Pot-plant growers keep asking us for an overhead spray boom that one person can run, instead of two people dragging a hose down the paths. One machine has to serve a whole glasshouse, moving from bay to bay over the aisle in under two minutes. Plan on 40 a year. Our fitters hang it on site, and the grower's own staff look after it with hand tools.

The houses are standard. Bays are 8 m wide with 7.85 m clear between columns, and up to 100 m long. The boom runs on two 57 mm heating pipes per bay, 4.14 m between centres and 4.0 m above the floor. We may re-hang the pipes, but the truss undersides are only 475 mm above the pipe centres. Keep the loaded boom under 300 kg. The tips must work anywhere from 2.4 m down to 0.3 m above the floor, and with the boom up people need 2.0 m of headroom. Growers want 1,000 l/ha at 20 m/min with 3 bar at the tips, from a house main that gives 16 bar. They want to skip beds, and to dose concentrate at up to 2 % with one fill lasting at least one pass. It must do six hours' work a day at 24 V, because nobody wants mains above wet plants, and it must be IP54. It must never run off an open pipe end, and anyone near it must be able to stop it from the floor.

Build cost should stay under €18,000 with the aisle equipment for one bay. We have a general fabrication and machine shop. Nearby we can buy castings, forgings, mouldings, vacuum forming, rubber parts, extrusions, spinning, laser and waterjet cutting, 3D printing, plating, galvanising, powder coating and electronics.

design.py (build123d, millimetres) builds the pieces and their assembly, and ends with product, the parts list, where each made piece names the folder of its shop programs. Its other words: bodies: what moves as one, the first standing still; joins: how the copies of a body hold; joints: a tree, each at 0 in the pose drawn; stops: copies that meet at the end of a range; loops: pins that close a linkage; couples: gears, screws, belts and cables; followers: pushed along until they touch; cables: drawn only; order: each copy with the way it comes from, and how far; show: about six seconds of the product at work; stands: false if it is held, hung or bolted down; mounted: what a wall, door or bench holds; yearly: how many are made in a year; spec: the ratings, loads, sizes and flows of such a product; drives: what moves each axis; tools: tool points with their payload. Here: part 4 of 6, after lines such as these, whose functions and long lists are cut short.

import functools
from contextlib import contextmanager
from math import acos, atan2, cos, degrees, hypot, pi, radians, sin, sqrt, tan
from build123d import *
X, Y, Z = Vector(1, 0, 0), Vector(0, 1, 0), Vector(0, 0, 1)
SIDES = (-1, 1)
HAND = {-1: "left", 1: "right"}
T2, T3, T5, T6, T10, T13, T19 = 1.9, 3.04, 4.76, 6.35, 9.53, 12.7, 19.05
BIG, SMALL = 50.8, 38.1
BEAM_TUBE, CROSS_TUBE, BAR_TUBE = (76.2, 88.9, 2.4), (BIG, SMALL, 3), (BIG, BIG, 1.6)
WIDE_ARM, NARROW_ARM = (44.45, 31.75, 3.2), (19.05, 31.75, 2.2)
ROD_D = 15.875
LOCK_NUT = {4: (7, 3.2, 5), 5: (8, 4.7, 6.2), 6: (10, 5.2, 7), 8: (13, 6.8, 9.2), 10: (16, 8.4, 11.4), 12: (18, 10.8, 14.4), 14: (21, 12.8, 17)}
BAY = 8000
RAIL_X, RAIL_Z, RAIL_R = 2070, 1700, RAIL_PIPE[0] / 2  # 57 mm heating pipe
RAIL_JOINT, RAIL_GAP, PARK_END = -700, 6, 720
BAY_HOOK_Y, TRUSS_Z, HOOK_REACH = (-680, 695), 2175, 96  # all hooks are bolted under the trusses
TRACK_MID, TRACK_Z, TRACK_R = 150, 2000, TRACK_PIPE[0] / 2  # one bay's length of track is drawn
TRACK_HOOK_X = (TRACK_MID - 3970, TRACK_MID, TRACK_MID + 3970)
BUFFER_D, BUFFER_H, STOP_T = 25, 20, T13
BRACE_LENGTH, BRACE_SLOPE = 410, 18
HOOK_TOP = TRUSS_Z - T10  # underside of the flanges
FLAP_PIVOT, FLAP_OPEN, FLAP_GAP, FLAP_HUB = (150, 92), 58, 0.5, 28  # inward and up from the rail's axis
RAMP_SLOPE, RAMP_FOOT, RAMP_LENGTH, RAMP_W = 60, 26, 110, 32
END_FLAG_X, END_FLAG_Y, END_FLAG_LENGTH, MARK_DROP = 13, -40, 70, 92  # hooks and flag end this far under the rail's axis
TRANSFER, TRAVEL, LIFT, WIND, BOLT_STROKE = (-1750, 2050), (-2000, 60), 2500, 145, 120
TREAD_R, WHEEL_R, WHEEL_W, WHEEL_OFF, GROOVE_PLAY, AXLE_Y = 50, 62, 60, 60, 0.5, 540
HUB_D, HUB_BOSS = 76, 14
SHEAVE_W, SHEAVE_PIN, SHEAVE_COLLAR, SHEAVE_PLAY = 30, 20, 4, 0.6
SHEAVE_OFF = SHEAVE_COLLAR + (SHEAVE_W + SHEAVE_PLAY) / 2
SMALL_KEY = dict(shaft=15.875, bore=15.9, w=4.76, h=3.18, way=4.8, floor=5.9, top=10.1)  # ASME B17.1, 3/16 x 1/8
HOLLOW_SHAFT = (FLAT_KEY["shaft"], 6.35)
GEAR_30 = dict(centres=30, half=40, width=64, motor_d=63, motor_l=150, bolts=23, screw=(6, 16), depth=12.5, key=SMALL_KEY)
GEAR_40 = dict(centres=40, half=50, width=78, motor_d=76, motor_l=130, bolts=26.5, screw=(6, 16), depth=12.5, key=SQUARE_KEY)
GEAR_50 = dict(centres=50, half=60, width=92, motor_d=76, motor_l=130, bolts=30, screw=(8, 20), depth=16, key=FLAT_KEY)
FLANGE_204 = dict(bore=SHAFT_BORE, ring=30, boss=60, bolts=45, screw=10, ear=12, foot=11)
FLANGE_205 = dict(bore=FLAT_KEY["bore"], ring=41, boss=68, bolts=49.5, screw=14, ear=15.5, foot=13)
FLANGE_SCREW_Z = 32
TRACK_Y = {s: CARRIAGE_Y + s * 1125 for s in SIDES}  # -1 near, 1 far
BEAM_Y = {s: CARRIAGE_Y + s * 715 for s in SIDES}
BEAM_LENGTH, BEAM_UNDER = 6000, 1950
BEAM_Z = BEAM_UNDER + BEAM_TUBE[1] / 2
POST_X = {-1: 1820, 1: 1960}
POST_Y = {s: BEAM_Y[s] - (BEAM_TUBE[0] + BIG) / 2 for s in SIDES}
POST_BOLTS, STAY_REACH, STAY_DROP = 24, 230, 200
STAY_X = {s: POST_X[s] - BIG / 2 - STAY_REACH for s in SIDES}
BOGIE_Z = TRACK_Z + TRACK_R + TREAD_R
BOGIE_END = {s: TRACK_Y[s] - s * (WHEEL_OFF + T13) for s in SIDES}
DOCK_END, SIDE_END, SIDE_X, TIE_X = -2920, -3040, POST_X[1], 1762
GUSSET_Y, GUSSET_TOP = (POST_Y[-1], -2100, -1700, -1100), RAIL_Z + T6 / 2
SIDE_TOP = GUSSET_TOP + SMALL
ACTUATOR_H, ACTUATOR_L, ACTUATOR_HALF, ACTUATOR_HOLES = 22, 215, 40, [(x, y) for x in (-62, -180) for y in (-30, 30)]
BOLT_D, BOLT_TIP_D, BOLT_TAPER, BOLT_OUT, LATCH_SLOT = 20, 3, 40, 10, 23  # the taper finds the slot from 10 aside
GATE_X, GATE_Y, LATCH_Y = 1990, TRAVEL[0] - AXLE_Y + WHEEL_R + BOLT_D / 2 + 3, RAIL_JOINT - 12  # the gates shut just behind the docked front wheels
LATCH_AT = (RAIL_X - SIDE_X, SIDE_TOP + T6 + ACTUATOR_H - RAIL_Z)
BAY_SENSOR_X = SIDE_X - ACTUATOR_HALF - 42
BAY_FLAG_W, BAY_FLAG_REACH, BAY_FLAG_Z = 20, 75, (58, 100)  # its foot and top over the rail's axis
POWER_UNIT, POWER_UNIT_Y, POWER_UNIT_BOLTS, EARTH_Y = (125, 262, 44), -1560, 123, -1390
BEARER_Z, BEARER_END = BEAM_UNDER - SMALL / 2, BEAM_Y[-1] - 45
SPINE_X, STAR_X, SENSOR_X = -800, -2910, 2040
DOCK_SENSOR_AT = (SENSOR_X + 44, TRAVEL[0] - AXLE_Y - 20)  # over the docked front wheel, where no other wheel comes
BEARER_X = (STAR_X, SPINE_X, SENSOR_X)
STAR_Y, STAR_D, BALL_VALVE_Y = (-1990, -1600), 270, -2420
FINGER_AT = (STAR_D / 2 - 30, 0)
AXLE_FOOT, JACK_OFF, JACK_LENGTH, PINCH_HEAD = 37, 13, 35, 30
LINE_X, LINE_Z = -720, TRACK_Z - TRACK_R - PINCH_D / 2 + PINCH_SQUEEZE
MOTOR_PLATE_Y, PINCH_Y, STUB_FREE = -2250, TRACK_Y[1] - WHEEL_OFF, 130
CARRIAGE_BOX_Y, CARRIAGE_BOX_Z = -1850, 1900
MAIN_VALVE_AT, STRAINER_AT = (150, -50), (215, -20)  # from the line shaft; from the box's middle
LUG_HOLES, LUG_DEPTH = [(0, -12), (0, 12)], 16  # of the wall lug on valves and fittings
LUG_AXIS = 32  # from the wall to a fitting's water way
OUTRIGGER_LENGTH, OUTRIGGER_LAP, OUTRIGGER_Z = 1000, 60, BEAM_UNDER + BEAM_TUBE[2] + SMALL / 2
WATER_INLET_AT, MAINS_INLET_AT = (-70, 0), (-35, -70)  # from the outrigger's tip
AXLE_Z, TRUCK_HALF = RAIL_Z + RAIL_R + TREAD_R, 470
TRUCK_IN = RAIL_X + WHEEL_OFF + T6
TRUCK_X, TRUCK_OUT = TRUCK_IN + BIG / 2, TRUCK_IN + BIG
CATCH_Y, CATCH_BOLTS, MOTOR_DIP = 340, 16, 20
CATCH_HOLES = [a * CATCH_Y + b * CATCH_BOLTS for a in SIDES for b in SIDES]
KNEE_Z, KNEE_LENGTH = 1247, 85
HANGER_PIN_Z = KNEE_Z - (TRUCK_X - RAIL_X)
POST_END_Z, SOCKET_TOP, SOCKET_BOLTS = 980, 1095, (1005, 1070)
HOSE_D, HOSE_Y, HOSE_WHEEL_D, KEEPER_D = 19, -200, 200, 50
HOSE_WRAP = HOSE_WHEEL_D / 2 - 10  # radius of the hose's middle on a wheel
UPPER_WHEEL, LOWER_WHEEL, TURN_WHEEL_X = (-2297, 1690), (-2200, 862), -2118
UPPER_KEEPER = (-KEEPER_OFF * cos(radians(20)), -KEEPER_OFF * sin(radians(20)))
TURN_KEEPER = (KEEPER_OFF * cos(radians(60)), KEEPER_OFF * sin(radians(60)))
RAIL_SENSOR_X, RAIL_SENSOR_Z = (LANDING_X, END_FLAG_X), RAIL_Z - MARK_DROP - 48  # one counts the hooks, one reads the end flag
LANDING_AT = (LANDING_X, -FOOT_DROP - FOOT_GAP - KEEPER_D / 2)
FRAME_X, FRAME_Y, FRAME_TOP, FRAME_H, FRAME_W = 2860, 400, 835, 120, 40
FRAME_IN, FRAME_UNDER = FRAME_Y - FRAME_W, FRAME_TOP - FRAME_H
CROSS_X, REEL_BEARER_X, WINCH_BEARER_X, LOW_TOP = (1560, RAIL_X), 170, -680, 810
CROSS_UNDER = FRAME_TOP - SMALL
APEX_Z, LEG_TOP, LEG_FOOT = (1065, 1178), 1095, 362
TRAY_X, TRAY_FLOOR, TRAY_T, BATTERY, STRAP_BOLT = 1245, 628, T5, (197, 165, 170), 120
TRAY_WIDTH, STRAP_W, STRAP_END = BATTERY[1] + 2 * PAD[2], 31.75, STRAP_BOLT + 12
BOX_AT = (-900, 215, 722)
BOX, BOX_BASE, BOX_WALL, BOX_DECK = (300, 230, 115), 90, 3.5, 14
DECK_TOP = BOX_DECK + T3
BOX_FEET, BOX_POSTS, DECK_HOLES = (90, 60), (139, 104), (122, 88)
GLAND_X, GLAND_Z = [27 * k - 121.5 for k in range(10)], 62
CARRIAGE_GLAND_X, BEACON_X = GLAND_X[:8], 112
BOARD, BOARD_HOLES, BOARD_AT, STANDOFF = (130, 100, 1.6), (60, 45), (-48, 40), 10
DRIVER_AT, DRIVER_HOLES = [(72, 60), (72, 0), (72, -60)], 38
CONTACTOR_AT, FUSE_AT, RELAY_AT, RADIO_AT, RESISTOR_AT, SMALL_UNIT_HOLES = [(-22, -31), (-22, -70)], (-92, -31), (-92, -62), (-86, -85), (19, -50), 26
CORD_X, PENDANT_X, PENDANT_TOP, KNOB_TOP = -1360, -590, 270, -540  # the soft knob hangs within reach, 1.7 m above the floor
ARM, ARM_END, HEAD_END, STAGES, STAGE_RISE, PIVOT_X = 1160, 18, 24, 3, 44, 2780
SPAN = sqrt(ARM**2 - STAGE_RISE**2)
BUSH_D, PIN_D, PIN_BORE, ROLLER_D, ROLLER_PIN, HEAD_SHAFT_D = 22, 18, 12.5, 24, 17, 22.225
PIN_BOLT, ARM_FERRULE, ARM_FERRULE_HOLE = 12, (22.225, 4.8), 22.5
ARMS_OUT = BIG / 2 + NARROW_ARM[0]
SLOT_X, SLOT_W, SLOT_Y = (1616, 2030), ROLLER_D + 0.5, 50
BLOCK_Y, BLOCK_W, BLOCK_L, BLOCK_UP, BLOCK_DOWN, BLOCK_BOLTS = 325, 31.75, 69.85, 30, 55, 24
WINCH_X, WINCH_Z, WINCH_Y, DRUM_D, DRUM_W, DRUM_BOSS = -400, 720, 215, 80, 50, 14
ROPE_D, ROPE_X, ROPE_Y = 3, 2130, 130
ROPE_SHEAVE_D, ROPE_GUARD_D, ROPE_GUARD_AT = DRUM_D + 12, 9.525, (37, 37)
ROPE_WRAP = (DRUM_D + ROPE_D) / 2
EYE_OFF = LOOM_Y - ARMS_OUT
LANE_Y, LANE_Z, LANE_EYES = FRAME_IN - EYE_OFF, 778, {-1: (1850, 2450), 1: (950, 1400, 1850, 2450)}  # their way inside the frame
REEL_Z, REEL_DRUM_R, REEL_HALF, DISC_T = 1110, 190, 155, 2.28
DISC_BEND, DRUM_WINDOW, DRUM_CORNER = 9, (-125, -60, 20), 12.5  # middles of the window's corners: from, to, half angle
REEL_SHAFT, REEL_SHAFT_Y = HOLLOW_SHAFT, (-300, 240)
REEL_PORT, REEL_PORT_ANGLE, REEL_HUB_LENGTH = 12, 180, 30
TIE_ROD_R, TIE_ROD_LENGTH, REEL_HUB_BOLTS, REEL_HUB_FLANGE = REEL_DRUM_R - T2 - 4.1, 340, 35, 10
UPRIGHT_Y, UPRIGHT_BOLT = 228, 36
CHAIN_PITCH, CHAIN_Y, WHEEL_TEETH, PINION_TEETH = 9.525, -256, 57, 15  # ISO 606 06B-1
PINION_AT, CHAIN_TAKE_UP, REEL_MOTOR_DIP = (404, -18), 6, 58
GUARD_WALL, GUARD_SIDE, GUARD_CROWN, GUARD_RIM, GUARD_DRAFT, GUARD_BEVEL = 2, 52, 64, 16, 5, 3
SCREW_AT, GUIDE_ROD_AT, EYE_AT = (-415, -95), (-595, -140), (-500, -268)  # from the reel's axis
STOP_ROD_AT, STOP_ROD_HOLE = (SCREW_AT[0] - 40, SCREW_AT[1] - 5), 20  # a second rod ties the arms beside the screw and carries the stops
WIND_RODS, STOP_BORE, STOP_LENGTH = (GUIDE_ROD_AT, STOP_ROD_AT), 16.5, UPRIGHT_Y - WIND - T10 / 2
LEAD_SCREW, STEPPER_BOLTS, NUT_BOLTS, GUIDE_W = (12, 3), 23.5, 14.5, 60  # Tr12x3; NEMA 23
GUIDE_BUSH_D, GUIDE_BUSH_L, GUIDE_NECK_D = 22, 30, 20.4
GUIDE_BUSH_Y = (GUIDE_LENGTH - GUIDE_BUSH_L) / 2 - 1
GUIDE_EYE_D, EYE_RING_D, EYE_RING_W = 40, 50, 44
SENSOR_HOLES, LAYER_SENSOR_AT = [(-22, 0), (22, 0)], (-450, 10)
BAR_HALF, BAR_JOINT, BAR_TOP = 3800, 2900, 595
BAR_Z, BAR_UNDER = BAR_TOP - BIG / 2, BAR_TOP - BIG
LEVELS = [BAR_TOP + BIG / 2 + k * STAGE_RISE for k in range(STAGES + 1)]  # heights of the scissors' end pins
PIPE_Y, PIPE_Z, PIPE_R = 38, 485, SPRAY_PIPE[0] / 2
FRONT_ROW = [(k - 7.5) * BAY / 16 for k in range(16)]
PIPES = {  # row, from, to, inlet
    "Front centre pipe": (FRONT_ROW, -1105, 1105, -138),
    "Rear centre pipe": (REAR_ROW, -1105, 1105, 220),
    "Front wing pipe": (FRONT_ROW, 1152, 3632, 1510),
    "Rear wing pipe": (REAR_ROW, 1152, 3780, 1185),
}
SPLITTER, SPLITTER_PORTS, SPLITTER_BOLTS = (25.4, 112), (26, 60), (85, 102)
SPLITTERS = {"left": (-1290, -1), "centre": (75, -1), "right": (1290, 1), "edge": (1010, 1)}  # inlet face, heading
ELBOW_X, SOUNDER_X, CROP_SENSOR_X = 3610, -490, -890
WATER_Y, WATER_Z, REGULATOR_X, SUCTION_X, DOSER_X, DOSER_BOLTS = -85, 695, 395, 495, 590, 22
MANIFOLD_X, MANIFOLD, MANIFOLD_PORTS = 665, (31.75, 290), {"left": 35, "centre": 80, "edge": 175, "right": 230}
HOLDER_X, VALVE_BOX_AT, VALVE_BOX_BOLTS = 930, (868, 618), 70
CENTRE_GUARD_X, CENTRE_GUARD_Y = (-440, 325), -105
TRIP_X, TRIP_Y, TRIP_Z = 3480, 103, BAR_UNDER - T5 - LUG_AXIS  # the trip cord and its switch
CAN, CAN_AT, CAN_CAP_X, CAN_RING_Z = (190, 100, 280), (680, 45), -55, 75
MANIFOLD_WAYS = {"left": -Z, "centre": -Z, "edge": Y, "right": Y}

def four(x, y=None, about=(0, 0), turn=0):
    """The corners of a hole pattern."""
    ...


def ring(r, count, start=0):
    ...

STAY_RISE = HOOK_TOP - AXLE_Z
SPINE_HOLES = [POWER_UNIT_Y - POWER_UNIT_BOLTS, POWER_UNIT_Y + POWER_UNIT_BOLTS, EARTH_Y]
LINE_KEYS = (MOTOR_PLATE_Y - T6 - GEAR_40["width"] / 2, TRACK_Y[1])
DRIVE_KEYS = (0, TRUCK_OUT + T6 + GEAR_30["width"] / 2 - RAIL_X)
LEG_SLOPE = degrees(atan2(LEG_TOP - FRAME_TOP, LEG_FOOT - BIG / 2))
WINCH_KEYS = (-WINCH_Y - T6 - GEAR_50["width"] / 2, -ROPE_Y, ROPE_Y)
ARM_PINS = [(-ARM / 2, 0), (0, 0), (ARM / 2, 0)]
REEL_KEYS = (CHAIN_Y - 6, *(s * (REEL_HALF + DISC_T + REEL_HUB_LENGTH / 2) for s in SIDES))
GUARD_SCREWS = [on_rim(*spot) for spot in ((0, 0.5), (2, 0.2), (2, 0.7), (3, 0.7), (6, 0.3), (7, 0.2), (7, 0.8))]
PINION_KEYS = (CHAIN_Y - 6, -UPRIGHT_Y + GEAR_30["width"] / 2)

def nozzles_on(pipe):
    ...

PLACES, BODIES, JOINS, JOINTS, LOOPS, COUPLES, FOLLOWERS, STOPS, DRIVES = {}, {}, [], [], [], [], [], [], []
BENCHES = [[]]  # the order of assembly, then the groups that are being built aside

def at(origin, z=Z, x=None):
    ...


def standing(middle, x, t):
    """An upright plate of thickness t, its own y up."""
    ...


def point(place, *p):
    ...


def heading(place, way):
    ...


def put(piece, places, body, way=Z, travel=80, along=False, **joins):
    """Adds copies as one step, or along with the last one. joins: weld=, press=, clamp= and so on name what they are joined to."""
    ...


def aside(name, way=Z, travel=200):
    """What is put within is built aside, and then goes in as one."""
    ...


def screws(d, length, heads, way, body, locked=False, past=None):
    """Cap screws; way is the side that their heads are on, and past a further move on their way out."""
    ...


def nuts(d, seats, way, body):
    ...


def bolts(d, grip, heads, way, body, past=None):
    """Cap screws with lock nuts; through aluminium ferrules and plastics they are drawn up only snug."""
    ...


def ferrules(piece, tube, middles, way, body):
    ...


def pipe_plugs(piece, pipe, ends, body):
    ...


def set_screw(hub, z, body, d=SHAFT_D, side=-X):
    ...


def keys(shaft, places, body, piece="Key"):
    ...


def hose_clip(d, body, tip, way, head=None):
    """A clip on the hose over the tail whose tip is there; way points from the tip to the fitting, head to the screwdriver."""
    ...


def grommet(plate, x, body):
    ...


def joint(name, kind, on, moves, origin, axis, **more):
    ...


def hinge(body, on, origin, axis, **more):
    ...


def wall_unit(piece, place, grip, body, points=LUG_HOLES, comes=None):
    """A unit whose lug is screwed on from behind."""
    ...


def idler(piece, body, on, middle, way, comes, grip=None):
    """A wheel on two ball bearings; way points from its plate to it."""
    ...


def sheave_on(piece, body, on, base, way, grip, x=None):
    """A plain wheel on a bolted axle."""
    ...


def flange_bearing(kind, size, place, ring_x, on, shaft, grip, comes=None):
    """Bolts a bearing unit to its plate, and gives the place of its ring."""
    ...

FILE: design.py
def case_screws(size, case, out, grip, body, washers=False):
    """They go through the plate into the blind threads of the worm box."""
    seats = [point(case, *p) - out * (size["width"] / 2 + grip) for p in four(size["bolts"])]
    if washers:
        put("Washer M6", [at(p, -out) for p in seats], body, -out)
    screws(*size["screw"], [p - out * 1.6 * washers for p in seats], -out, body, locked=True)


def gearmotor(kind, case, out, key, on, shaft):
    """Slides a gearmotor on, from the side out."""
    return [put(f"{kind} gearmotor", case, on, out, 120), put(f"{kind} gearmotor output", at(case.position, out, key), shaft, along=True)]


def output_screw(size, case, out, key, shaft):
    set_screw(at(case.position, out, key), size["width"] / 2 + 9, shaft, size["key"]["shaft"])


def control_box(piece, box, glands, body, grip):
    up, down, deck = heading(box, Z), heading(box, -Y), DECK_TOP
    with aside(piece.lower(), up):
        put(piece, box, body)
        put("Deck plate", box * Pos(0, 0, BOX_DECK), body, up)
        screws(4, 12, [point(box, *p, deck) for p in four(*DECK_HOLES)], up, body)
        posts = four(*BOARD_HOLES, about=BOARD_AT)
        put("Standoff", [box * Pos(*p, deck) for p in posts], body, up)
        put("Controller board", box * Pos(*BOARD_AT, deck + STANDOFF), body, up)
        screws(3, 8, [point(box, *p, deck + STANDOFF + BOARD[2]) for p in posts], up, body)
        for unit, spots in (("Motor driver", DRIVER_AT), ("Contactor", CONTACTOR_AT), ("Fuse holder", [FUSE_AT]), ("Safety relay", [RELAY_AT]), ("Radio modem", [RADIO_AT]), ("Precharge resistor", [RESISTOR_AT])):
            ears = DRIVER_HOLES if unit == "Motor driver" else SMALL_UNIT_HOLES
            places = [box * Pos(*p, deck) * Rot(0, 0, 90 * (unit == "Precharge resistor")) for p in spots]
            put(unit, places, body, up)
            screws(3, 8, [point(place, s * ears, 0, 4) for place in places for s in SIDES], up, body)
        put("Gland", [at(point(box, x, -BOX[1] / 2, GLAND_Z), down) for x in glands], body, down)
        put("Box lid", box, body, up)
        screws(4, 25, [point(box, *p, BOX_BASE + 17) for p in four(*BOX_POSTS)], up, body)
    screws(6, 12, [point(box, *p, -grip) for p in four(*BOX_FEET)], -up, body)


def bolt_actuator(name, place, shot):
    case = put("Bolt actuator", place * Pos(0, 0, T6), "carriage", heading(place, -X), 80 + shot / 2)
    pin = put("Actuator bolt", place * Pos(shot, 0, T6), name, along=True)
    screws(6, 12, [point(place, *p, T6 + 6) for p in ACTUATOR_HOLES], Z, "carriage", locked=True, past=Z * 100)
    ends = [-shot, BOLT_STROKE - shot]
    joint(name, "slide", "carriage", name, point(place, 0, 0, T6 + ACTUATOR_H), heading(place, X), range=ends)
    STOPS.extend({"joint": name, "at": end, "between": [pin, case]} for end in ends)
    DRIVES.append({"joint": name, "by": [case, pin], "rated": 500, "peak": 700, "speed": 15, "brake": True})
    return pin


def rail_flap(s, bolt):
    """As the shot bolt holds it up."""
    name, hook = f"{HAND[s]} flap", standing((s * RAIL_X, BAY_HOOK_Y[0] + T10 / 2, RAIL_Z), X * -s, 0)
    pivot, lever = point(hook, *FLAP_PIVOT), Vector(LATCH_AT) - Vector(FLAP_PIVOT)
    face = standing(pivot + Y * (FLAP_GAP + T10), X * -s, 0) * Rot(0, 0, -FLAP_OPEN) * Pos(-Vector(FLAP_PIVOT))
    across = lever.normalized().rotate(Axis.Z, FLAP_OPEN / 2)
    reach = LATCH_Y + BOLT_OUT + BOLT_STROKE - face.position.Y
    root = lever.length * sin(radians(FLAP_OPEN / 2)) - BOLT_TIP_D / 2 - reach / tan(radians(RAMP_SLOPE))
    along = heading(face, Z.cross(across))
    put("Arm sleeve", at(pivot, Y), "house", Y)
    with aside(name, Y, 130):
        flap = put("Rail flap", face * Pos(0, 0, -T10 * (s > 0)), name)
        hub = put("Flap hub", at(pivot, Y), name, Y, weld=flap)
        ramp = put("Flap ramp", at(point(face, Vector(FLAP_PIVOT) + across * (lever.length - 2)) + along * root, along.cross(Y), along), name, Y, weld=flap)
        put("Arm bush", at(pivot + Y * BIG / 2, Y), name, Y, press=hub)
        put("Buffer", at(point(face, 0, RAIL_R + TREAD_R), Y), name, Y)
    put("Washer M12", at(pivot + Y * BIG, Y), "house", Y)
    bolts(PIN_BOLT, T10 + BIG + 2.5, [pivot - Y * T10], -Y, "house", Z * 100)
    hinge(name, "house", pivot, Y * s, range=[0, FLAP_OPEN], after={f"{HAND[s]} latch": -BOLT_STROKE})
    STOPS.append({"joint": name, "at": FLAP_OPEN, "between": [flap, PARKING[s]]})
    FOLLOWERS.append({"joint": name, "between": [ramp, bolt], "toward": 1})


# ---- Glasshouse
FLANGES, TRACKS, PARKING, BUFFERS = [], {}, {}, {}
STOP_OFF = TREAD_R + BUFFER_H
for e in SIDES:
    with aside(("near track", "far track")[e > 0], -Z):
        TRACKS[e, -1] = put("Cross track", at((TRACK_MID - BAY / 2, TRACK_Y[e], TRACK_Z)), "house")
        TRACKS[e, 1] = put("Cross track", at((TRACK_MID, TRACK_Y[e], TRACK_Z)), "house", weld=TRACKS[e, -1])
        for x in TRACK_HOOK_X:
            hook = put("Track hook", standing((x, TRACK_Y[e], TRACK_Z), Y * e, T10), "house", Y * e, weld=[TRACKS[e, s] for s in SIDES if s * (x - TRACK_MID) >= 0])
            FLANGES.append(put("Hook flange", at((x, TRACK_Y[e] + e * HOOK_REACH, HOOK_TOP), Z, Y), "house", weld=hook))
        for s, run in zip(SIDES, TRANSFER) if e > 0 else ():
            x = run + s * (POST_X[e] + STOP_OFF)
            put("Track stop", standing((x + s * STOP_T / 2, TRACK_Y[e], TRACK_Z), Y, STOP_T), "house", weld=TRACKS[e, s])
    for s in SIDES:
        pipe_plugs("Track plug", TRACKS[e, s], [((TRACK_MID + s * BAY / 2, TRACK_Y[e], TRACK_Z), X * s)], "house")
for s, run in zip(SIDES, TRANSFER):
    BUFFERS["track", s] = put("Buffer", at((run + s * (POST_X[1] + STOP_OFF), TRACK_Y[1], BOGIE_Z), X * -s), "house", X * -s)
for s in SIDES:
    x, y = s * RAIL_X, AXLE_Y + TRAVEL[1] + STOP_OFF
    with aside(f"{HAND[s]} parking rail", Y):
        PARKING[s] = put("Parking rail", at((x, 0, RAIL_Z), Z, Y), "house")
        stop = put("Parking stop", standing((x, y + STOP_T / 2, RAIL_Z), X, STOP_T), "house", weld=PARKING[s])
        stay = put("Rail stay", at((x, y + STOP_T, AXLE_Z), X, Y + Z), "house", Y, weld=stop)
        FLANGES.append(put("Hook flange", at((x, y + STOP_T + STAY_RISE, HOOK_TOP)), "house", weld=stay))
        if s > 0:
            put("End flag", standing((x, END_FLAG_Y, RAIL_Z), -X, END_FLAG_LENGTH), "house", -X, weld=PARKING[s])
        for piece, hook_y in zip(("Bay hook", "Far hook"), BAY_HOOK_Y):
            hook = put(piece, standing((x, hook_y, RAIL_Z), X * -s, T10), "house", X * -s, weld=PARKING[s])
            FLANGES.append(put("Hook brace", at((x, hook_y - (T10 + T6) / 2, RAIL_Z + 212), Y, (-X).rotate(Axis.Y, BRACE_SLOPE)), "house", -Y, weld=hook))
            FLANGES.append(put("Hook flange", at((x, hook_y, HOOK_TOP)), "house", weld=hook))
            if s > 0 and piece == "Bay hook":
                put("Bay flag", standing((BAY_SENSOR_X, hook_y - T10 / 2, RAIL_Z), -Y, BAY_FLAG_W), "house", -Y, weld=hook)
        if s < 0:
            put("Hose gutter", at((x, PARK_END, RAIL_Z), -Y), "house", -Y, PARK_END - RAIL_JOINT, weld=PARKING[s])
        pipe_plugs("Rail plug", PARKING[s], [((x, end, RAIL_Z), Y * e) for end, e in zip((RAIL_JOINT + RAIL_GAP, PARK_END), SIDES)], "house")
    BUFFERS["park", s] = put("Buffer", at((x, y, AXLE_Z), -Y), "house", -Y)

# ---- Transfer carriage; MIG fillet welds
GATES = {s: at((s * GATE_X, GATE_Y, SIDE_TOP), Z, X * s) for s in SIDES}
LATCHES = {s: at((s * SIDE_X, LATCH_Y, SIDE_TOP), Z, Y) for s in SIDES}
BAY_SENSOR = at((BAY_SENSOR_X, LATCH_Y - 32, SIDE_TOP + T6))
INLET_PLATE = standing((OUTRIGGER_LAP - BEAM_LENGTH / 2 - OUTRIGGER_LENGTH, BEAM_Y[-1], OUTRIGGER_Z), X, T6)
WATER_INLET, MAINS_INLET = at(point(INLET_PLATE, *WATER_INLET_AT), Y), INLET_PLATE * Pos(*MAINS_INLET_AT, T6)
POWER_SUPPLY, EARTH_LUG = at((SPINE_X, POWER_UNIT_Y, BEAM_UNDER)), at((SPINE_X, EARTH_Y, BEAM_UNDER), Z, Y)
DOCK_SENSOR = at((*DOCK_SENSOR_AT, BEAM_UNDER - SMALL - T6), -Z, -X)
ANCHOR = at((-RAIL_X + 44, GUSSET_Y[0], GUSSET_TOP + 50), X, Y)
BOX_PLATE = at((SPINE_X - SMALL / 2, CARRIAGE_BOX_Y, CARRIAGE_BOX_Z), -X, -Y)
CARRIAGE_BOX, STRAINER = BOX_PLATE * Pos(0, 0, T3), BOX_PLATE * Pos(*STRAINER_AT, T3)
MAIN_VALVE = at((LINE_X + MAIN_VALVE_AT[0], MOTOR_PLATE_Y - T6, LINE_Z + MAIN_VALVE_AT[1]), -Y)
SUPPLY_VALVE = at((STAR_X - SMALL / 2, BALL_VALVE_Y, BEARER_Z), -X, Z)
TRANSFER_CASE = at((LINE_X, LINE_KEYS[0], LINE_Z), Y, -X)
DOCK_STOP_Y = TRAVEL[0] - AXLE_Y - STOP_OFF


def side_frame(s):
    c, inward = "carriage", X * -s
    tube = put("Side tube", at((s * SIDE_X, 0, SIDE_TOP - SMALL / 2), Z, Y), c)
    gussets = put("Rail gusset", [at((s * (RAIL_X - RAIL_R), y, GUSSET_TOP - T6), Z, inward) for y in GUSSET_Y], c, -Z, weld=tube)
    rail = put("Docking rail", at((s * RAIL_X, 0, RAIL_Z), Z, Y), c, -inward, weld=gussets)
    put("Dock stop", standing((s * RAIL_X, DOCK_STOP_Y - STOP_T / 2, RAIL_Z), X, STOP_T), c, weld=rail)
    put("Rail foot", standing((s * RAIL_X, RAIL_JOINT - 4 - T13 / 2, RAIL_Z), inward, T13), c, -Z, weld=[rail, tube])
    put("Tie bar", at((s * TIE_X, 0, GUSSET_TOP + ROD_D / 2), Z, Y), c, weld=gussets)
    strut = put("Post strut", at((0, POST_Y[-1], SIDE_TOP - SMALL / 2), Z, -inward), c, weld=tube)
    for e, end, foot in ((-1, "Near", [gussets[0], strut]), (1, "Far", tube)):
        x, y = s * POST_X[e], POST_Y[e]
        post = put(f"{end} post", at((x, y, BEAM_Z), Y, Z), c, weld=foot)
        ferrules("Post ferrule", post, [(x, y, BEAM_Z + k * POST_BOLTS) for k in SIDES], Y, c)
        put("Post stay", standing((x - s * BIG / 2, y + (BIG - T6) / 2, BEAM_Z - STAY_DROP), inward, T6), c, inward, weld=post)
        arm = put(f"{end} bogie arm", at((x, y, BOGIE_Z), Z, Y * e), c, weld=post)
        put("Axle plate", at((x, BOGIE_END[e], BOGIE_Z), Y * e, X * -e), c, Y * e, weld=arm)
    for e in SIDES:
        put("Post gusset", standing((s * SIDE_X + e * (SMALL + T6) / 2, POST_Y[1], SIDE_TOP), Y, T6), c, X * e, 40, weld=[tube, post])
    plates = put("Actuator plate", [GATES[s], LATCHES[s]], c, weld=tube)
    if s < 0:
        put("Anchor tab", ANCHOR * Pos(0, 0, -T6), c, weld=gussets[0])
    else:
        put("Sensor plate", BAY_SENSOR * Pos(0, 0, -T6), c, weld=plates[1])
    pipe_plugs("Rail plug", rail, [((s * RAIL_X, y, RAIL_Z), Y * e) for y, e in zip((DOCK_END, RAIL_JOINT), SIDES)], c)


def put_beam(piece, e, way):
    with aside(piece.lower(), way):
        beam = put(piece, at((0, BEAM_Y[e], BEAM_Z)), "carriage")
        spots = [(POST_X[e], -POST_BOLTS), (POST_X[e], POST_BOLTS), (STAY_X[e], 0)]
        ferrules("Beam ferrule", beam, [(s * x, BEAM_Y[e], BEAM_Z + z) for s in SIDES for x, z in spots], Y, "carriage")
        ferrules("Tall beam ferrule", beam, [(x, BEAM_Y[e], BEAM_Z) for x in BEARER_X], Z, "carriage")
    return beam


def put_bearer(piece, x, upright=()):
    tube = put(piece, at((x, 0, BEARER_Z), Z, Y), "carriage", -Z)
    ferrules("Bearer ferrule", tube, [(x, y, BEARER_Z) for y in (*BEAM_Y.values(), *upright)], -Z, "carriage")
    return tube


def transfer_drive():
    c, line = "carriage", at((LINE_X, 0, LINE_Z), Z, Y)
    spine = put_bearer("Spine", SPINE_X)
    ferrules("Valve ferrule", spine, [(SPINE_X, y, BEARER_Z) for y in SPINE_HOLES], Z, c)
    put("Motor plate", at((LINE_X, MOTOR_PLATE_Y, LINE_Z), -Y), c, X, weld=spine)
    plate = put("Pinch plate", at((LINE_X, PINCH_Y, LINE_Z), -Y), c, Y, weld=spine)
    put("Jack lug", at((LINE_X, PINCH_Y + JACK_OFF, BOGIE_Z + PINCH_HEAD)), c, weld=plate)
    put("Box plate", BOX_PLATE, c, -X, weld=spine)
    bearing = flange_bearing("Flange", FLANGE_204, at((LINE_X, PINCH_Y, LINE_Z), Y), Z, c, "line shaft", T6)
    with aside("line shaft", -Y, 1550):
        tube = put("Line shaft", line, "line shaft")
        for e, y in zip(SIDES, LINE_KEYS):
            put("Shaft stub", at((LINE_X, y, LINE_Z), Z, Y * -e), "line shaft", Y * e, weld=tube)
    set_screw(bearing, FLANGE_SCREW_Z, "line shaft")
    keys(line, LINE_KEYS, "line shaft")
    motor = gearmotor("Transfer", TRANSFER_CASE, -Y, Z, c, "line shaft")
    case_screws(GEAR_40, TRANSFER_CASE, -Y, T6, c)
    output_screw(GEAR_40, TRANSFER_CASE, -Y, Z, "line shaft")
    wheel = at((LINE_X, TRACK_Y[1], LINE_Z), Y, Z)
    put("Pinch wheel hub", wheel, "line shaft", Y)
    tyre = put("Pinch wheel tyre", wheel, "line shaft", along=True)
    set_screw(wheel, 27, "line shaft")
    hinge("line shaft", c, (LINE_X, PINCH_Y, LINE_Z), Y)
    COUPLES.append({"follows": "line shaft", "drive": "transfer", "friction": True, "between": [tyre, TRACKS[1, -1]]})
    DRIVES.append({"joint": "transfer", "by": motor, "rated": 400, "peak": 700, "speed": 195, "brake": True})
    control_box("Carriage box", CARRIAGE_BOX, CARRIAGE_GLAND_X, c, T3)
    put("Beacon", at(point(CARRIAGE_BOX, BEACON_X, -BOX[1] / 2, GLAND_Z), -Z), c, -Z)
    wall_unit("Strainer", STRAINER, T3, c)
    wall_unit("Main valve", MAIN_VALVE, T6, c)
    put("Power unit", POWER_SUPPLY, c)
    bolts(6, 3 + SMALL, [(SPINE_X, y, BEAM_UNDER + 3) for y in SPINE_HOLES[:2]], Z, c)
    put("Earth lug", EARTH_LUG, c)
    bolts(6, 1.5 + SMALL, [point(EARTH_LUG, 0, 0, 1.5)], Z, c)


with aside("transfer carriage", -Z, 60):
    beam = put_beam("Near beam", -1, Z)
    outrigger = put("Hose outrigger", at((OUTRIGGER_LAP - BEAM_LENGTH / 2, BEAM_Y[-1], OUTRIGGER_Z)), "carriage", -X, weld=beam)
    put("Inlet plate", INLET_PLATE, "carriage", -X, weld=outrigger)
    for s in SIDES:
        with aside(f"{HAND[s]} side frame", X * s):
            side_frame(s)
            bolt_actuator(f"{HAND[s]} gate", GATES[s], 0)
    put_beam("Far beam", 1, Y)
    for e in SIDES:
        bolts(10, BIG + BEAM_TUBE[0], [(s * POST_X[e], POST_Y[e] - BIG / 2, BEAM_Z + k * POST_BOLTS) for s in SIDES for k in SIDES], -Y, "carriage")
        bolts(10, T6 + BEAM_TUBE[0], [(s * STAY_X[e], POST_Y[e] + BIG / 2 - T6, BEAM_Z) for s in SIDES], -Y, "carriage")
    with aside("transfer drive", -Z):
        transfer_drive()
    with aside("wheel bearer", -Z):
        ferrules("Valve ferrule", put_bearer("Wheel bearer", STAR_X, STAR_Y), [(STAR_X, BALL_VALVE_Y + y, BEARER_Z) for _, y in LUG_HOLES], X, "carriage")
    with aside("sensor bearer", -Z, 60):
        put("Sensor plate", DOCK_SENSOR * Pos(0, 0, -T6), "carriage", -Z, weld=put_bearer("Sensor bearer", SENSOR_X))
    bolts(10, SMALL + BEAM_TUBE[1], [(x, y, BEAM_UNDER - SMALL) for x in BEARER_X for y in BEAM_Y.values()], -Z, "carriage")
    for y, name, x in zip(STAR_Y, ("near spoked wheel", "far spoked wheel"), (Vector(0.8, 0.6), Vector(-0.28, 0.96))):
        sheave_on("Spoked wheel", name, "carriage", (STAR_X, y, BEAM_UNDER - SMALL), -Z, SMALL, x)
        put("Wheel finger", PLACES["Spoked wheel"][-1] * Pos(*FINGER_AT, SHEAVE_W / 2), name, -Z)
    ball_valve = [put("Ball valve", SUPPLY_VALVE, "carriage", -X), put("Ball valve lever", SUPPLY_VALVE, "supply valve", along=True)]
    screws(6, 50, [point(SUPPLY_VALVE, *p, -SMALL) for p in LUG_HOLES], X, "carriage", locked=True)
    hinge("supply valve", "carriage", point(SUPPLY_VALVE, 0, 0, LUG_AXIS), -X, range=[0, 90], holds_by=ball_valve)
    STOPS.extend({"joint": "supply valve", "at": end, "between": ball_valve} for end in (0, 90))
    wall_unit("Anchor elbow", ANCHOR, T6, "carriage", comes=Z)
    wall_unit("Anchor elbow", WATER_INLET, T6, "carriage")
    wall_unit("Mains inlet", MAINS_INLET, T6, "carriage")
    for piece, place in (("Rail sensor", BAY_SENSOR), ("Proximity sensor", DOCK_SENSOR)):
        put(piece, place, "carriage", heading(place, Z))
        screws(4, 12, [point(place, *p, 6) for p in SENSOR_HOLES], heading(place, Z), "carriage", locked=True)
for s in SIDES:
    rail_flap(s, bolt_actuator(f"{HAND[s]} latch", LATCHES[s], BOLT_STROKE))
LOCKED_IN = {"left gate": BOLT_STROKE, "right gate": BOLT_STROKE, "left latch": -BOLT_STROKE, "right latch": -BOLT_STROKE}
joint("transfer", "slide", "house", "carriage", (0, TRACK_Y[1], TRACK_Z), X, range=TRANSFER, after={"travel": TRAVEL[0], **LOCKED_IN})
for e, end in zip(SIDES, ("near", "far")):
    for s, run in zip(SIDES, TRANSFER):
        name = f"{end} {HAND[s]} track wheel"
        wheel = idler("Track wheel", name, "carriage", (s * POST_X[e], TRACK_Y[e], BOGIE_Z), Y * e, Z)
        COUPLES.append({"follows": name, "drive": "transfer", "friction": True, "between": [wheel, TRACKS[e, s]]})
        if e > 0:
            STOPS.append({"joint": "transfer", "at": run, "between": [wheel, BUFFERS["track", s]]})
wheel = idler("Track wheel", "counter wheel", "carriage", (LINE_X, TRACK_Y[1], BOGIE_Z), Y, X, T6)
COUPLES.append({"follows": "counter wheel", "drive": "transfer", "friction": True, "between": [wheel, TRACKS[1, -1]]})
with aside("jack screw"):
    screws(8, JACK_LENGTH, [(LINE_X, PINCH_Y + JACK_OFF, BOGIE_Z + AXLE_FOOT / 2 + JACK_LENGTH)], Z, "carriage")
    nuts(8, [(LINE_X, PINCH_Y + JACK_OFF, BOGIE_Z + PINCH_HEAD + T13 + LOCK_NUT[8][2])], -Z, "carriage")
for s in SIDES:
    sheave_on("Keeper roller", None, "house", (s * (RAIL_X - LANDING_AT[0]), BAY_HOOK_Y[0] - T10 / 2, RAIL_Z + LANDING_AT[1]), -Y, T10)

# ---- Trucks; TIG fillet welds
TRAVEL_CASES = {s: at((s * (RAIL_X + DRIVE_KEYS[1]), AXLE_Y, AXLE_Z), -X, (-Y).rotate(Axis.X, MOTOR_DIP)) for s in SIDES}
RAIL_SENSORS = [at((RAIL_X - x, 0, RAIL_SENSOR_Z), Z, Y) for x in RAIL_SENSOR_X]
TURN_WHEEL = Vector(TURN_WHEEL_X, HOSE_Y - HOSE_WRAP, AXLE_Z + BIG / 2 + T5)


def truck(s):
    b, out, axle = "boom", X * s, f"{HAND[s]} drive wheel"
    beam = put("Truck beam", at((s * TRUCK_X, 0, AXLE_Z), Z, Y), b)
    ferrules("Truck ferrule", beam, [(s * TRUCK_X, y, AXLE_Z) for y in CATCH_HOLES], out, b)
    cheeks = [put("Axle cheek", standing((s * TRUCK_X + e * (BIG + T6) / 2, -AXLE_Y, AXLE_Z), -Y, T6), b, X * e, weld=beam) for e in SIDES]
    put("Cheek spacer", at((s * TRUCK_X, -AXLE_Y, AXLE_Z)), b, -Y, weld=cheeks)
    put("Bearing cheek", standing((s * (TRUCK_IN - T6 / 2), AXLE_Y, AXLE_Z), Y, T6), b, -out, weld=beam)
    put("Motor cheek", standing((s * (TRUCK_OUT + T6 / 2), AXLE_Y, AXLE_Z), Y, T6), b, out, weld=beam)
    hanger = put(f"{HAND[s].title()} hanger", at((s * TRUCK_X, 0, AXLE_Z - BIG / 2), -Y, -Z), b, -Z, weld=beam)
    if s < 0:
        crank = at((-TRUCK_X, 0, KNEE_Z), -Y, X - Z)
        knee = put("Hanger knee", crank, b, -Z, weld=hanger)
        for z, way in ((BIG / 2, -Y), (-BIG / 2 - T5, Y)):
            put("Hanger lug", crank * Pos(0, 0, z), b, way, weld=knee)
        arm = at((UPPER_WHEEL[0], HOSE_Y - SHEAVE_OFF, UPPER_WHEEL[1]), -Y)
        put("Guide arm", arm, b, out, weld=beam)
        put("Guide shelf", at(TURN_WHEEL - Z * T5), b, weld=beam)
        sheave_on("Hose wheel", "upper hose wheel", b, arm.position, Y, T5)
        sheave_on("Keeper roller", None, b, point(arm, *UPPER_KEEPER), Y, T5)
        sheave_on("Hose wheel", "turning hose wheel", b, TURN_WHEEL, Z, T5)
        sheave_on("Keeper roller", None, b, TURN_WHEEL + Vector(TURN_KEEPER), Z, T5)
    else:
        for e in SIDES:
            put("Hanger cheek", standing((RAIL_X, e * (BIG + T5) / 2, POST_END_Z), X, T5), b, Y * e, weld=hanger)
        put("Sensor arm", at((RAIL_X, 0, RAIL_SENSOR_Z - T3), Z, -X), b, -X, weld=hanger)
    middle = Vector(s * RAIL_X, AXLE_Y, AXLE_Z)
    motor = gearmotor("Travel", TRAVEL_CASES[s], out, -Y, b, axle)
    case_screws(GEAR_30, TRAVEL_CASES[s], out, T6, b)
    bearing = flange_bearing("Flange", FLANGE_204, at((s * TRUCK_IN, AXLE_Y, AXLE_Z), out, Z), -Y, b, axle, T6, Y)
    with aside(f"{HAND[s]} drive axle", -out):
        put("Drive axle", at(middle, -Y, out), axle)
        keys(at(middle, -Y, out), DRIVE_KEYS[:1], axle)
        keys(at(middle, -Y, out), DRIVE_KEYS[1:], axle, "Small key")
    set_screw(bearing, FLANGE_SCREW_Z, axle)
    output_screw(GEAR_30, TRAVEL_CASES[s], out, -Y, axle)
    with aside(axle, -out):
        hub = put("Drive hub", at(middle, out, -Y), axle)
        tyre = put("Drive tyre", at(middle, out, -Y), axle, -out, glue=hub)
    set_screw(at(middle, out, -Y), (WHEEL_W + HUB_BOSS) / 2, axle)
    put("Wide washer", at(middle - out * WHEEL_W / 2, -out), axle, -out, 20)
    screws(10, 16, [middle - out * (WHEEL_W / 2 + 2.5)], -out, axle, locked=True)
    hinge(axle, b, middle, out)
    wheel = idler("Truck wheel", f"{HAND[s]} front wheel", b, (s * RAIL_X, -AXLE_Y, AXLE_Z), -out, -out, BIG + 2 * T6)
    for name, tread in ((axle, tyre), (f"{HAND[s]} front wheel", wheel)):
        COUPLES.append({"follows": name, "drive": "travel", "friction": True, "between": [tread, PARKING[s]]})
    STOPS.extend({"joint": "travel", "at": run, "between": [tread, BUFFERS[end, s]]} for run, tread, end in zip(TRAVEL, (wheel, tyre), ("dock", "park")))
    return motor


for s in SIDES:
    BUFFERS["dock", s] = put("Buffer", at((s * RAIL_X, DOCK_STOP_Y, AXLE_Z), Y), "carriage", Y)
    with aside(f"{HAND[s]} truck", [Z * 25, X * s * 250]):
        travel_motor = truck(s)
    put("Rail catch", [standing((s * TRUCK_IN, e * CATCH_Y, AXLE_Z), X * -s, 0) for e in SIDES], "boom", -Z)
    bolts(8, BIG + T5, [(s * TRUCK_OUT, y, AXLE_Z) for y in CATCH_HOLES], X * s, "boom")
for place in RAIL_SENSORS[::-1]:
    put("Rail sensor", place, "boom", -X)
    bolts(4, T3 + 6, [point(place, *p, -T3) for p in SENSOR_HOLES], -Z, "boom")
joint("travel", "slide", "carriage", "boom", (RAIL_X, 0, RAIL_Z), Y, range=TRAVEL)
DRIVES.append({"joint": "travel", "by": travel_motor, "rated": 480, "peak": 800, "speed": 390, "brake": True})

# ---- Frame; TIG fillet welds
BOOM_BOX = at(BOX_AT)
TRAYS = {s: at((s * TRAY_X, FRAME_IN - TRAY_WIDTH / 2 - TRAY_T, TRAY_FLOOR)) for s in SIDES}
CORD_SWITCH = at((CORD_X, FRAME_IN - TRAY_WIDTH - 2 * TRAY_T - T5, TRAY_FLOOR - 55), -Y)
ISOLATOR = at((CROSS_X[0] - BIG / 2 - T5, 315, FRAME_TOP - 95), -X, -Y)
FAIRLEAD = at((-CROSS_X[0], HOSE_Y, CROSS_UNDER - EYE_RING_D / 2), X)
CABLE_GRIP = at((PENDANT_X - 10, FRAME_IN - T5, FRAME_UNDER - 45), -Y)
LEAD_GRIP = at((PENDANT_X - 100, FRAME_IN - T5, FRAME_UNDER - 45), -Y)  # takes the pull on the charging lead
LIFT_CASE = at((WINCH_X, WINCH_KEYS[0], WINCH_Z), Y, -X)
SHEAVE_BASE = {s: Vector(s * (ROPE_X - ROPE_WRAP), s * (ROPE_Y + SHEAVE_OFF), WINCH_Z) for s in SIDES}
FRAME_EYES = {s: [standing((s * x, -s * FRAME_IN, LANE_Z), Y * s, T3) for x in LANE_EYES[s]] for s in SIDES}
CROSS_EYE = at((-CROSS_X[0], 200, CROSS_UNDER), X, -Z)
WHEEL_BRACKET = at((LOWER_WHEEL[0], HOSE_Y - SHEAVE_OFF, LOWER_WHEEL[1]), -Y)

def frame():
    b, z = "boom", FRAME_TOP - FRAME_H / 2
    rear = put("Frame side", at((0, FRAME_Y - FRAME_W / 2, z), Z, -X), b)
    across = lambda piece, x, top: put(piece, at((x, 0, top - SMALL / 2), Z, Y), b, -Y, weld=rear)
    ends = {s: put("Frame end", at((s * (FRAME_X - FRAME_W / 2), 0, z), Z, Y * s), b, -Y, weld=rear) for s in SIDES}
    cross = {s: [across("Cross member", s * x, FRAME_TOP) for x in CROSS_X] for s in SIDES}
    low = [across("Cross member", WINCH_BEARER_X, LOW_TOP), *(across("Reel bearer", s * REEL_BEARER_X, LOW_TOP) for s in SIDES)]
    front = put("Frame side", at((0, FRAME_W / 2 - FRAME_Y, z)), b, -Y, weld=[*ends.values(), *cross[-1], *cross[1], *low])
    sides = {-1: front, 1: rear}
    for s in SIDES:
        for e in SIDES:
            put("Pivot shelf", at((s * PIVOT_X, e * (BLOCK_Y + BLOCK_W / 2), LEVELS[-1] + BLOCK_UP), Z, X * e), b, weld=[sides[e], ends[s]])
            put("Upper slot plate", standing((0, e * (SLOT_Y + T6 / 2), LEVELS[-1]), X * s, T6), b, -Z, weld=cross[s])
        bracket = put("Sheave bracket", standing(SHEAVE_BASE[s] + Y * s * T6 / 2, X * s, T6), b, -Z, weld=cross[s][1])
        put("Rope guard", at(SHEAVE_BASE[s] + Vector(s * ROPE_GUARD_AT[0], 0, ROPE_GUARD_AT[1]), Z, Y * -s), b, Y * s, 45, weld=bracket)
    fairlead = put("Fairlead ring", FAIRLEAD, b, -Z, weld=cross[-1][0])
    put("Wheel bracket", WHEEL_BRACKET, b, weld=cross[-1][1])
    for e, kind in zip(SIDES, ("motor", "bearing")):
        put(f"Winch {kind} plate", standing((WINCH_X, e * (WINCH_Y + T6 / 2), WINCH_Z), X, T6), b, weld=low[:2])
    put("Reel shield", at((WINCH_BEARER_X - BIG / 2, 0, LOW_TOP), Z, Y), b, weld=low[0])
    trays = put("Battery tray", list(TRAYS.values()), b, weld=rear)
    put("Box shelf", BOOM_BOX * Pos(0, 0, -T5), b, weld=rear)
    put("Hanging tab", CORD_SWITCH * Pos(0, 0, -T5), b, -Z, weld=trays[0])
    put("Hanging tab", [grip * Pos(0, 0, -T5) for grip in (CABLE_GRIP, LEAD_GRIP)], b, -Z, weld=rear)
    put("Hanging tab", ISOLATOR * Pos(0, 0, -T5), b, -Z, weld=cross[1][0])
    socket = put("Hanger socket", at((RAIL_X, 0, FRAME_TOP), Y, Z), b, weld=cross[1][1])
    legs = []
    for e in SIDES:
        put("Saddle gusset", standing((RAIL_X, e * BIG / 2, FRAME_TOP), Y * e, T6), b, weld=[socket, cross[1][1]])
        legs.append(put("Trestle leg", at((-RAIL_X, e * LEG_FOOT, FRAME_TOP), X * -e, (Y * -e).rotate(Axis.X, -e * LEG_SLOPE)), b, weld=[sides[e], cross[-1][1]]))
    head = put("Trestle head", at((-RAIL_X, 0, HANGER_PIN_Z), Y, Z), b, weld=legs)
    ferrules("Hanger ferrule", head, [(-RAIL_X, 0, HANGER_PIN_Z)], Y, b)
    ferrules("Hanger ferrule", socket, [(RAIL_X, 0, z) for z in SOCKET_BOLTS], Y, b)
    for s, tube in zip(SIDES, low[1:]):
        ferrules("Frame ferrule", tube, [(s * REEL_BEARER_X, e * (UPRIGHT_Y + UPRIGHT_BOLT), LOW_TOP - SMALL / 2) for e in SIDES], Z, b)
    for s in SIDES:
        put("Hose eye", FRAME_EYES[s], b, Y * s, weld=sides[-s])
    put("Hose eye", CROSS_EYE, b, -Z, weld=cross[-1][0])
    for place in (*FRAME_EYES[-1], *FRAME_EYES[1], CROSS_EYE):
        grommet(place, EYE_OFF, b)
    put("Guide eye", FAIRLEAD, b, X, snap=fairlead)


def winch():
    shaft = at((WINCH_X, 0, WINCH_Z), Z, Y)
    with aside("winch shaft", -Z):
        put("Winch shaft", shaft, "winch")
        keys(shaft, WINCH_KEYS[1:], "winch", "Flat key")
        for e in SIDES:
            hub = at((WINCH_X, e * ROPE_Y, WINCH_Z), Y * -e, Z)
            drum = put("Rope drum", hub, "winch", Y * e)
            set_screw(hub, (DRUM_W + DRUM_BOSS) / 2, "winch", HOLLOW_SHAFT[0])
        keys(shaft, WINCH_KEYS[:1], "winch", "Flat key")
        motor = gearmotor("Lift", LIFT_CASE, -Y, Z, "boom", "winch")
        output_screw(GEAR_50, LIFT_CASE, -Y, Z, "winch")
    case_screws(GEAR_50, LIFT_CASE, -Y, T6, "boom")
    set_screw(flange_bearing("Reel", FLANGE_205, at((WINCH_X, WINCH_Y + T6, WINCH_Z), Y), Z, "boom", "winch", T6), FLANGE_SCREW_Z, "winch", HOLLOW_SHAFT[0])
    hinge("winch", "boom", shaft.position, Y, range=[0, degrees(LIFT / ROPE_WRAP)])
    joint("lift", "cord", "boom", "bar", (ROPE_X, ROPE_Y, WINCH_Z), -Z, range=[0, LIFT])
    COUPLES.append({"follows": "lift", "drive": "winch", "ratio": radians(ROPE_WRAP), "drum": drum})
    DRIVES.append({"joint": "winch", "by": motor, "rated": 42, "peak": 75, "speed": 90, "brake": True})
    for s in SIDES:
        sheave_on("Rope sheave", f"{HAND[s]} rope sheave", "boom", SHEAVE_BASE[s], Y * -s, T6)


# ---- Reel
REEL = at((0, 0, REEL_Z), -Y)
REEL_PORT_AT = REEL * Rot(0, 0, REEL_PORT_ANGLE)
REEL_BARB_TIP = point(REEL_PORT_AT, REEL_SHAFT[0] / 2 + 32, 0)
REEL_CASE = at((PINION_AT[0], PINION_KEYS[1], REEL_Z + PINION_AT[1]), Y, (-X).rotate(Axis.Y, -REEL_MOTOR_DIP))
WIND_MOTOR = at(point(REEL, *SCREW_AT, -UPRIGHT_Y - T5), Y)
LAYER_SENSOR = at(point(REEL, *LAYER_SENSOR_AT), Z, Y)
SWIVEL_AT = at((0, REEL_SHAFT_Y[0], REEL_Z), -Y, X.rotate(Axis.Y, 65))


def reel():
    b, r, out = "boom", "reel", heading(REEL_PORT_AT, X)
    shaft = at((0, 0, REEL_Z), out, Y)
    put("Reel barb", shaft * Pos(0, 0, REEL_SHAFT[0] / 2), r, out, weld=put("Reel shaft", shaft, r))
    keys(shaft, REEL_KEYS[1:], r, "Flat key")
    for e in SIDES:
        hub = at((0, e * (REEL_HALF + DISC_T), REEL_Z), Y * e, out)
        with aside(("front disc", "rear disc")[e > 0], Y * e):
            put("Reel disc", at(hub.position, Y * e), r)
            put("Reel hub", hub, r, Y * e)
            screws(6, 12, [point(hub, *p, -DISC_T) for p in ring(REEL_HUB_BOLTS, 4, 45)], Y * -e, r, locked=True)
        set_screw(hub, 23, r, REEL_SHAFT[0])
        if e < 0:
            put("Reel drum", at(shaft.position, Z, Y), r, Y, 420)
            hose_clip(HOSE_D, r, REEL_BARB_TIP, -out, Vector(0, sum(DRUM_WINDOW[:2]) / 2, REEL_DRUM_R))  # its screw faces the drum's window
            put("Reel hose", REEL, r, Y, 420)
    ties = ring(TIE_ROD_R, 4, 45)
    put("Tie rod", [REEL * Pos(*p, TIE_ROD_LENGTH / 2) for p in ties], r, -Y)
    for e in SIDES:
        nuts(8, [point(REEL, *p, e * (REEL_HALF + DISC_T)) for p in ties], Y * -e, r)
    for e, end in zip(SIDES, ("Front", "Rear")):
        with aside(f"{end.lower()} upright", Y * e):
            put(f"{end} upright", at((0, e * UPRIGHT_Y, REEL_Z), -Y), b)
            bearing = flange_bearing("Reel", FLANGE_205, at((0, e * UPRIGHT_Y, REEL_Z), Y * -e, Z), X, b, r, T5)
        set_screw(bearing, FLANGE_SCREW_Z, r, REEL_SHAFT[0])
    hinge(r, b, shaft.position, Y)

    pinion = at((PINION_AT[0], 0, REEL_Z + PINION_AT[1]), -X, Y)
    with aside("pinion shaft", -Y):
        put("Pinion shaft", pinion, "reel pinion")
        keys(pinion, PINION_KEYS, "reel pinion", "Small key")
    motor = gearmotor("Reel", REEL_CASE, Y, -X, b, "reel pinion")
    case_screws(GEAR_30, REEL_CASE, Y, T5, b, washers=True)
    output_screw(GEAR_30, REEL_CASE, Y, -X, "reel pinion")
    keys(shaft, REEL_KEYS[:1], r, "Flat key")
    small, large = at(point(REEL, *PINION_AT, -CHAIN_Y), -Y, -X), REEL_PORT_AT * Pos(0, 0, -CHAIN_Y)
    wheels = [put("Chain pinion", small, "reel pinion", -Y), put("Chain wheel", large, r, -Y)]
    set_screw(small, 13, "reel pinion", SMALL_KEY["shaft"])
    set_screw(large, 13, r, REEL_SHAFT[0])
    chain = put("Chain", REEL * Pos(0, 0, -CHAIN_Y) * Rot(0, 0, degrees(atan2(*PINION_AT[::-1]))), b)
    BENCHES[-1][-1] = {"put": [chain], "in_place": "opened"}
    hinge("reel pinion", b, REEL_CASE.position, Y)
    COUPLES.append({"follows": "reel pinion", "drive": r, "between": wheels, "belt": chain})
    DRIVES.append({"joint": r, "by": motor, "rated": 35, "peak": 70, "speed": 157})
    put("Swivel stem", SWIVEL_AT, r, -Y)
    put("Swivel body", SWIVEL_AT, b, along=True)
    for piece, slide in (("Guard cap", -30), ("Chain guard", 130)):
        put(piece, REEL * Pos(0, 0, UPRIGHT_Y + T5), b, [X * slide, Y * -150])
    put("Washer M4", [REEL * Pos(*p, UPRIGHT_Y + T5 + GUARD_WALL) for p in GUARD_SCREWS], b, -Y)
    screws(4, 8, [point(REEL, *p, UPRIGHT_Y + T5 + GUARD_WALL + 0.8) for p in GUARD_SCREWS], -Y, b)
    put("Shaft plug", at((0, REEL_SHAFT_Y[1], REEL_Z), Y), r, Y)

    with aside("hose guide", -X):
        plate = put("Guide plate", REEL, "level wind")
        holder = put("Eye ring", at(point(REEL, *EYE_AT), X), "level wind", -Z, weld=plate)
        put("Sensor shelf", LAYER_SENSOR * Pos(0, 0, -T6), "level wind", weld=plate)
        put("Guide sleeve", at(point(REEL, *GUIDE_ROD_AT), Z, Y), "level wind", Y, 120, weld=plate)
        put("Guide eye", at(point(REEL, *EYE_AT), X), "level wind", X, snap=holder)
        for e in SIDES:
            bush = REEL * Pos(*GUIDE_ROD_AT, -e * GUIDE_BUSH_Y)
            put("Guide bush", bush, "level wind", Y * e)
            set_screw(bush, 0, "level wind", GUIDE_NECK_D, Y)
        put("Proximity sensor", LAYER_SENSOR, "level wind")
        bolts(4, T6 + 6, [point(LAYER_SENSOR, *p, 6) for p in SENSOR_HOLES], Z, "level wind")
        put("Guide rod", [at(point(REEL, *p), Z, Y) for p in WIND_RODS], b, Y, 300)
        for e in SIDES:
            tube = put("Stop tube", at(point(REEL, *STOP_ROD_AT, -e * UPRIGHT_Y), Z, Y * -e), b, Y * e)
            STOPS.append({"joint": "level wind", "at": e * WIND, "between": [plate, tube]})
    for e in SIDES:
        screws(8, 20, [point(REEL, *p, -e * (UPRIGHT_Y + T5)) for p in WIND_RODS], Y * e, b, locked=True)
        set_screw(REEL * Pos(*STOP_ROD_AT), -e * (UPRIGHT_Y - STOP_LENGTH / 2), b, ROD_D, Y)
    put("Screw bush", at(point(REEL, *SCREW_AT, UPRIGHT_Y), Y), b, Y, press="Front upright-1")
    motor = [put("Wind motor", WIND_MOTOR, b, Y, 500), put("Lead screw", WIND_MOTOR, "wind screw", along=True)]
    nut = put("Lead nut", at(point(REEL, *SCREW_AT, -T10 / 2), Y), "level wind", along=True)
    bolts(5, 5 + T5, [point(WIND_MOTOR, *p, 5) for p in four(STEPPER_BOLTS)], Y, b)
    screws(4, 16, [point(REEL, *SCREW_AT, T10 / 2) + Z * s * NUT_BOLTS for s in SIDES], -Y, "level wind", locked=True, past=X * 50)
    joint("level wind", "slide", b, "level wind", point(REEL, *GUIDE_ROD_AT), Y, range=[-WIND, WIND])
    hinge("wind screw", b, WIND_MOTOR.position, Y)
    COUPLES.append({"follows": "wind screw", "drive": "level wind", "ratio": -360 / LEAD_SCREW[1], "between": [motor[1], nut], "unit": True})
    DRIVES.append({"joint": "level wind", "by": motor, "rated": 300, "peak": 600, "speed": 15})


# ---- Scissors


def scissor_pin(s, level, outer):
    """Outer: 1 at the pivoted end, 0 at the rolling end, 0.5 in the middle."""
    return Vector(s * (PIVOT_X - (1 - outer) * SPAN), 0, LEVELS[0] + level * STAGE_RISE)


def arm_place(s, stage, rise):
    """Stage 1 is the top one. The outer arms rise toward the frame's end (1), the inner ones fall (-1)."""
    x = Vector(s * SPAN, 0, rise * STAGE_RISE).normalized()
    return at(scissor_pin(s, STAGES - stage + 0.5, 0.5), x.cross(Y * s), x)


def arm_body(s, kind, stage):
    return f"{HAND[s]} {kind} arm {stage}"


def pin_bolt(s, pin, body, half=ARMS_OUT):
    bolts(PIN_BOLT, 2 * half, [pin + Y * s * half], Y * s, body)


def slider(s, pin, body, track):
    for e in SIDES:
        put("Roller sleeve", at(pin + Y * e * ARMS_OUT, Y * e), body, Y * e)
        put("Slot roller", at(pin + Y * e * ARMS_OUT, Y * e), body, Y * e)
        put("Washer M12", at(pin + Y * e * (ARMS_OUT + ROLLER_PIN), Y * e), body, Y * e)
    pin_bolt(s, pin, body, ARMS_OUT + ROLLER_PIN + 2.5)
    LOOPS.append({"between": [track, body], "at": tuple(pin), "axis": tuple(Y), "type": "slot", "along": tuple(X)})


EYES = {(1, -1): (40, 80 - ARM / 2), (STAGES, -1): (160, ARM / 2 - 160)}


def eyes(s, stage, e):
    return [arm_place(s, stage, 1) * at((u, e * ARMS_OUT, 0), X * e, Y * e) for u in EYES.get((stage, e), ())]


def outer_arm(s, stage, e, **joins):
    place, body = arm_place(s, stage, 1), arm_body(s, "outer", stage)
    arm = put("Head arm" if stage == 1 else "Outer arm", place * Pos(0, e * (BIG + NARROW_ARM[0]) / 2, 0), body, Y * s * e, **joins)
    ferrules("Arm ferrule", arm, [point(place, u, e * (BIG + NARROW_ARM[0]) / 2) for u, _ in ARM_PINS[:2 + (stage > 1)]], Y * s * e, body)
    for plate in eyes(s, stage, e):
        put("Hose eye", plate, body, Y * s * e, weld=arm)
    return arm


def grommets(s, stage, e):
    for plate in eyes(s, stage, e):
        grommet(plate, EYE_OFF, arm_body(s, "outer", stage))


def scissor(s):
    top = scissor_pin(s, STAGES, 1)
    with aside(f"{HAND[s]} scissor head", -Z):
        shaft = put("Head shaft", at(top, Z, Y), arm_body(s, "outer", 1))
        for e in SIDES:
            arm = outer_arm(s, 1, e, weld=shaft)
            put("Head brace", arm_place(s, 1, 1) * at(Z * -e * T6 / 2, Z * e), arm_body(s, "outer", 1), Y * s * e, weld=[shaft, arm])
        for e in SIDES:
            grommets(s, 1, e)
            put("Pivot block", at(top + Y * e * BLOCK_Y, Y * e, Z), "boom", Y * e)
    heads = [top + Vector(x, y, -BLOCK_DOWN) for x, y in four(BLOCK_BOLTS, BLOCK_Y + BLOCK_W / 2)]
    put("Washer M8", [at(p, -Z) for p in heads], "boom", -Z)
    bolts(8, 1.6 + BLOCK_DOWN + BLOCK_UP + T6, [p - Z * 1.6 for p in heads], -Z, "boom")
    hinge(arm_body(s, "outer", 1), "boom", top, Y)
    for stage in range(1, STAGES + 1):
        inner, outer, above = arm_body(s, "inner", stage), arm_body(s, "outer", stage), arm_body(s, "outer", stage - 1)
        level, place = STAGES - stage, arm_place(s, stage, -1)
        pins = [scissor_pin(s, level + 1, 0), place.position, scissor_pin(s, level, 1)]
        owners = [above if stage > 1 else inner, outer, arm_body(s, "outer", stage + 1) if stage < STAGES else "bar"]
        with aside(inner, -Z):
            arm = put("Inner arm", place, inner)
            put("Arm bush", [at(p, Y) for p in pins], inner, Y, press=arm)
            for pin, owner in zip(pins, owners):
                put("Arm sleeve", at(pin - Y * BIG / 2, Y), owner, Y)
        if stage == 1:
            put("Roller spacer", [at(pins[0] + Y * e * BIG / 2, Y * e) for e in SIDES], inner)
            slider(s, pins[0], inner, "boom")
            hinge(inner, outer, pins[1], Y)
        else:
            pin_bolt(s, pins[0], above)
            for e in SIDES:
                with aside(f"{outer} {'ab'[e > 0]}", -Z):
                    outer_arm(s, stage, e)
                    grommets(s, stage, e)
            knee = scissor_pin(s, level + 1, 1)
            pin_bolt(s, knee, outer)
            hinge(inner, above, pins[0], Y)
            hinge(outer, inner, pins[1], Y)
            LOOPS.append({"between": [arm_body(s, "inner", stage - 1), outer], "at": tuple(knee), "axis": tuple(Y)})
        pin_bolt(s, pins[1], outer)
    put("Arm sleeve", at(scissor_pin(s, 0, 0) - Y * BIG / 2, Y), outer, -Z)


# ---- Spray bar; TIG welds, pickled with paste
WATER = at((0, WATER_Y, WATER_Z))
VALVES = {n: at(point(WATER, MANIFOLD_X + MANIFOLD_PORTS[n], 0) + way * MANIFOLD[0] / 2, way, way.cross(-X) if way == Y else -Y) for n, way in MANIFOLD_WAYS.items()}
SPLITTER_AT = {n: at((x, 0, BAR_TOP + SPLITTER[0] / 2), Z, X * way) for n, (x, way) in SPLITTERS.items()}
CAN_PLACE = at((*CAN_AT, BAR_TOP + T3))
VALVE_BOX = at((VALVE_BOX_AT[0], -BIG / 2 - T3, VALVE_BOX_AT[1]), -Y)
ELBOWS = {s: at((s * ELBOW_X, BIG / 2, BAR_Z), Y, Z if s < 0 else -X) for s in SIDES}
TRIP_SWITCH = at((TRIP_X, TRIP_Y, TRIP_Z + LUG_AXIS), -Z, Y)
GUARD_EYE = at((120, CENTRE_GUARD_Y, BAR_Z - 30), Z, -Y)
SOUNDER, CROP_SENSOR = (at((x, -BIG / 2, BAR_Z), -Y, -Z) for x in (SOUNDER_X, CROP_SENSOR_X))


def nozzle(x, y, pipe, way):
    put("Nozzle body", at((x, y, PIPE_Z)), "bar", way, clamp=pipe)
    put("Nozzle cap", at((x, y, PIPE_Z)), "bar", -Z, 20)


def pipe_with_nozzles(name, s):
    row, x0, x1, inlet = PIPES[name]
    y = -PIPE_Y if row is FRONT_ROW else PIPE_Y
    pipe = put(name, at((0, y, PIPE_Z), Z, X * s), "bar")
    put("Inlet barb", at((s * inlet, y, PIPE_Z + PIPE_R)), "bar", weld=pipe)
    for x in sorted(nozzles_on(name), key=lambda x: abs(x - inlet)):
        nozzle(s * x, y, pipe, X * s if x > inlet else X * -s)
    for x, e in zip((x0, x1), SIDES):
        put("Flush cap", at((s * x, y, PIPE_Z), X * s * e), "bar", X * s * e, clamp=pipe)
    return pipe
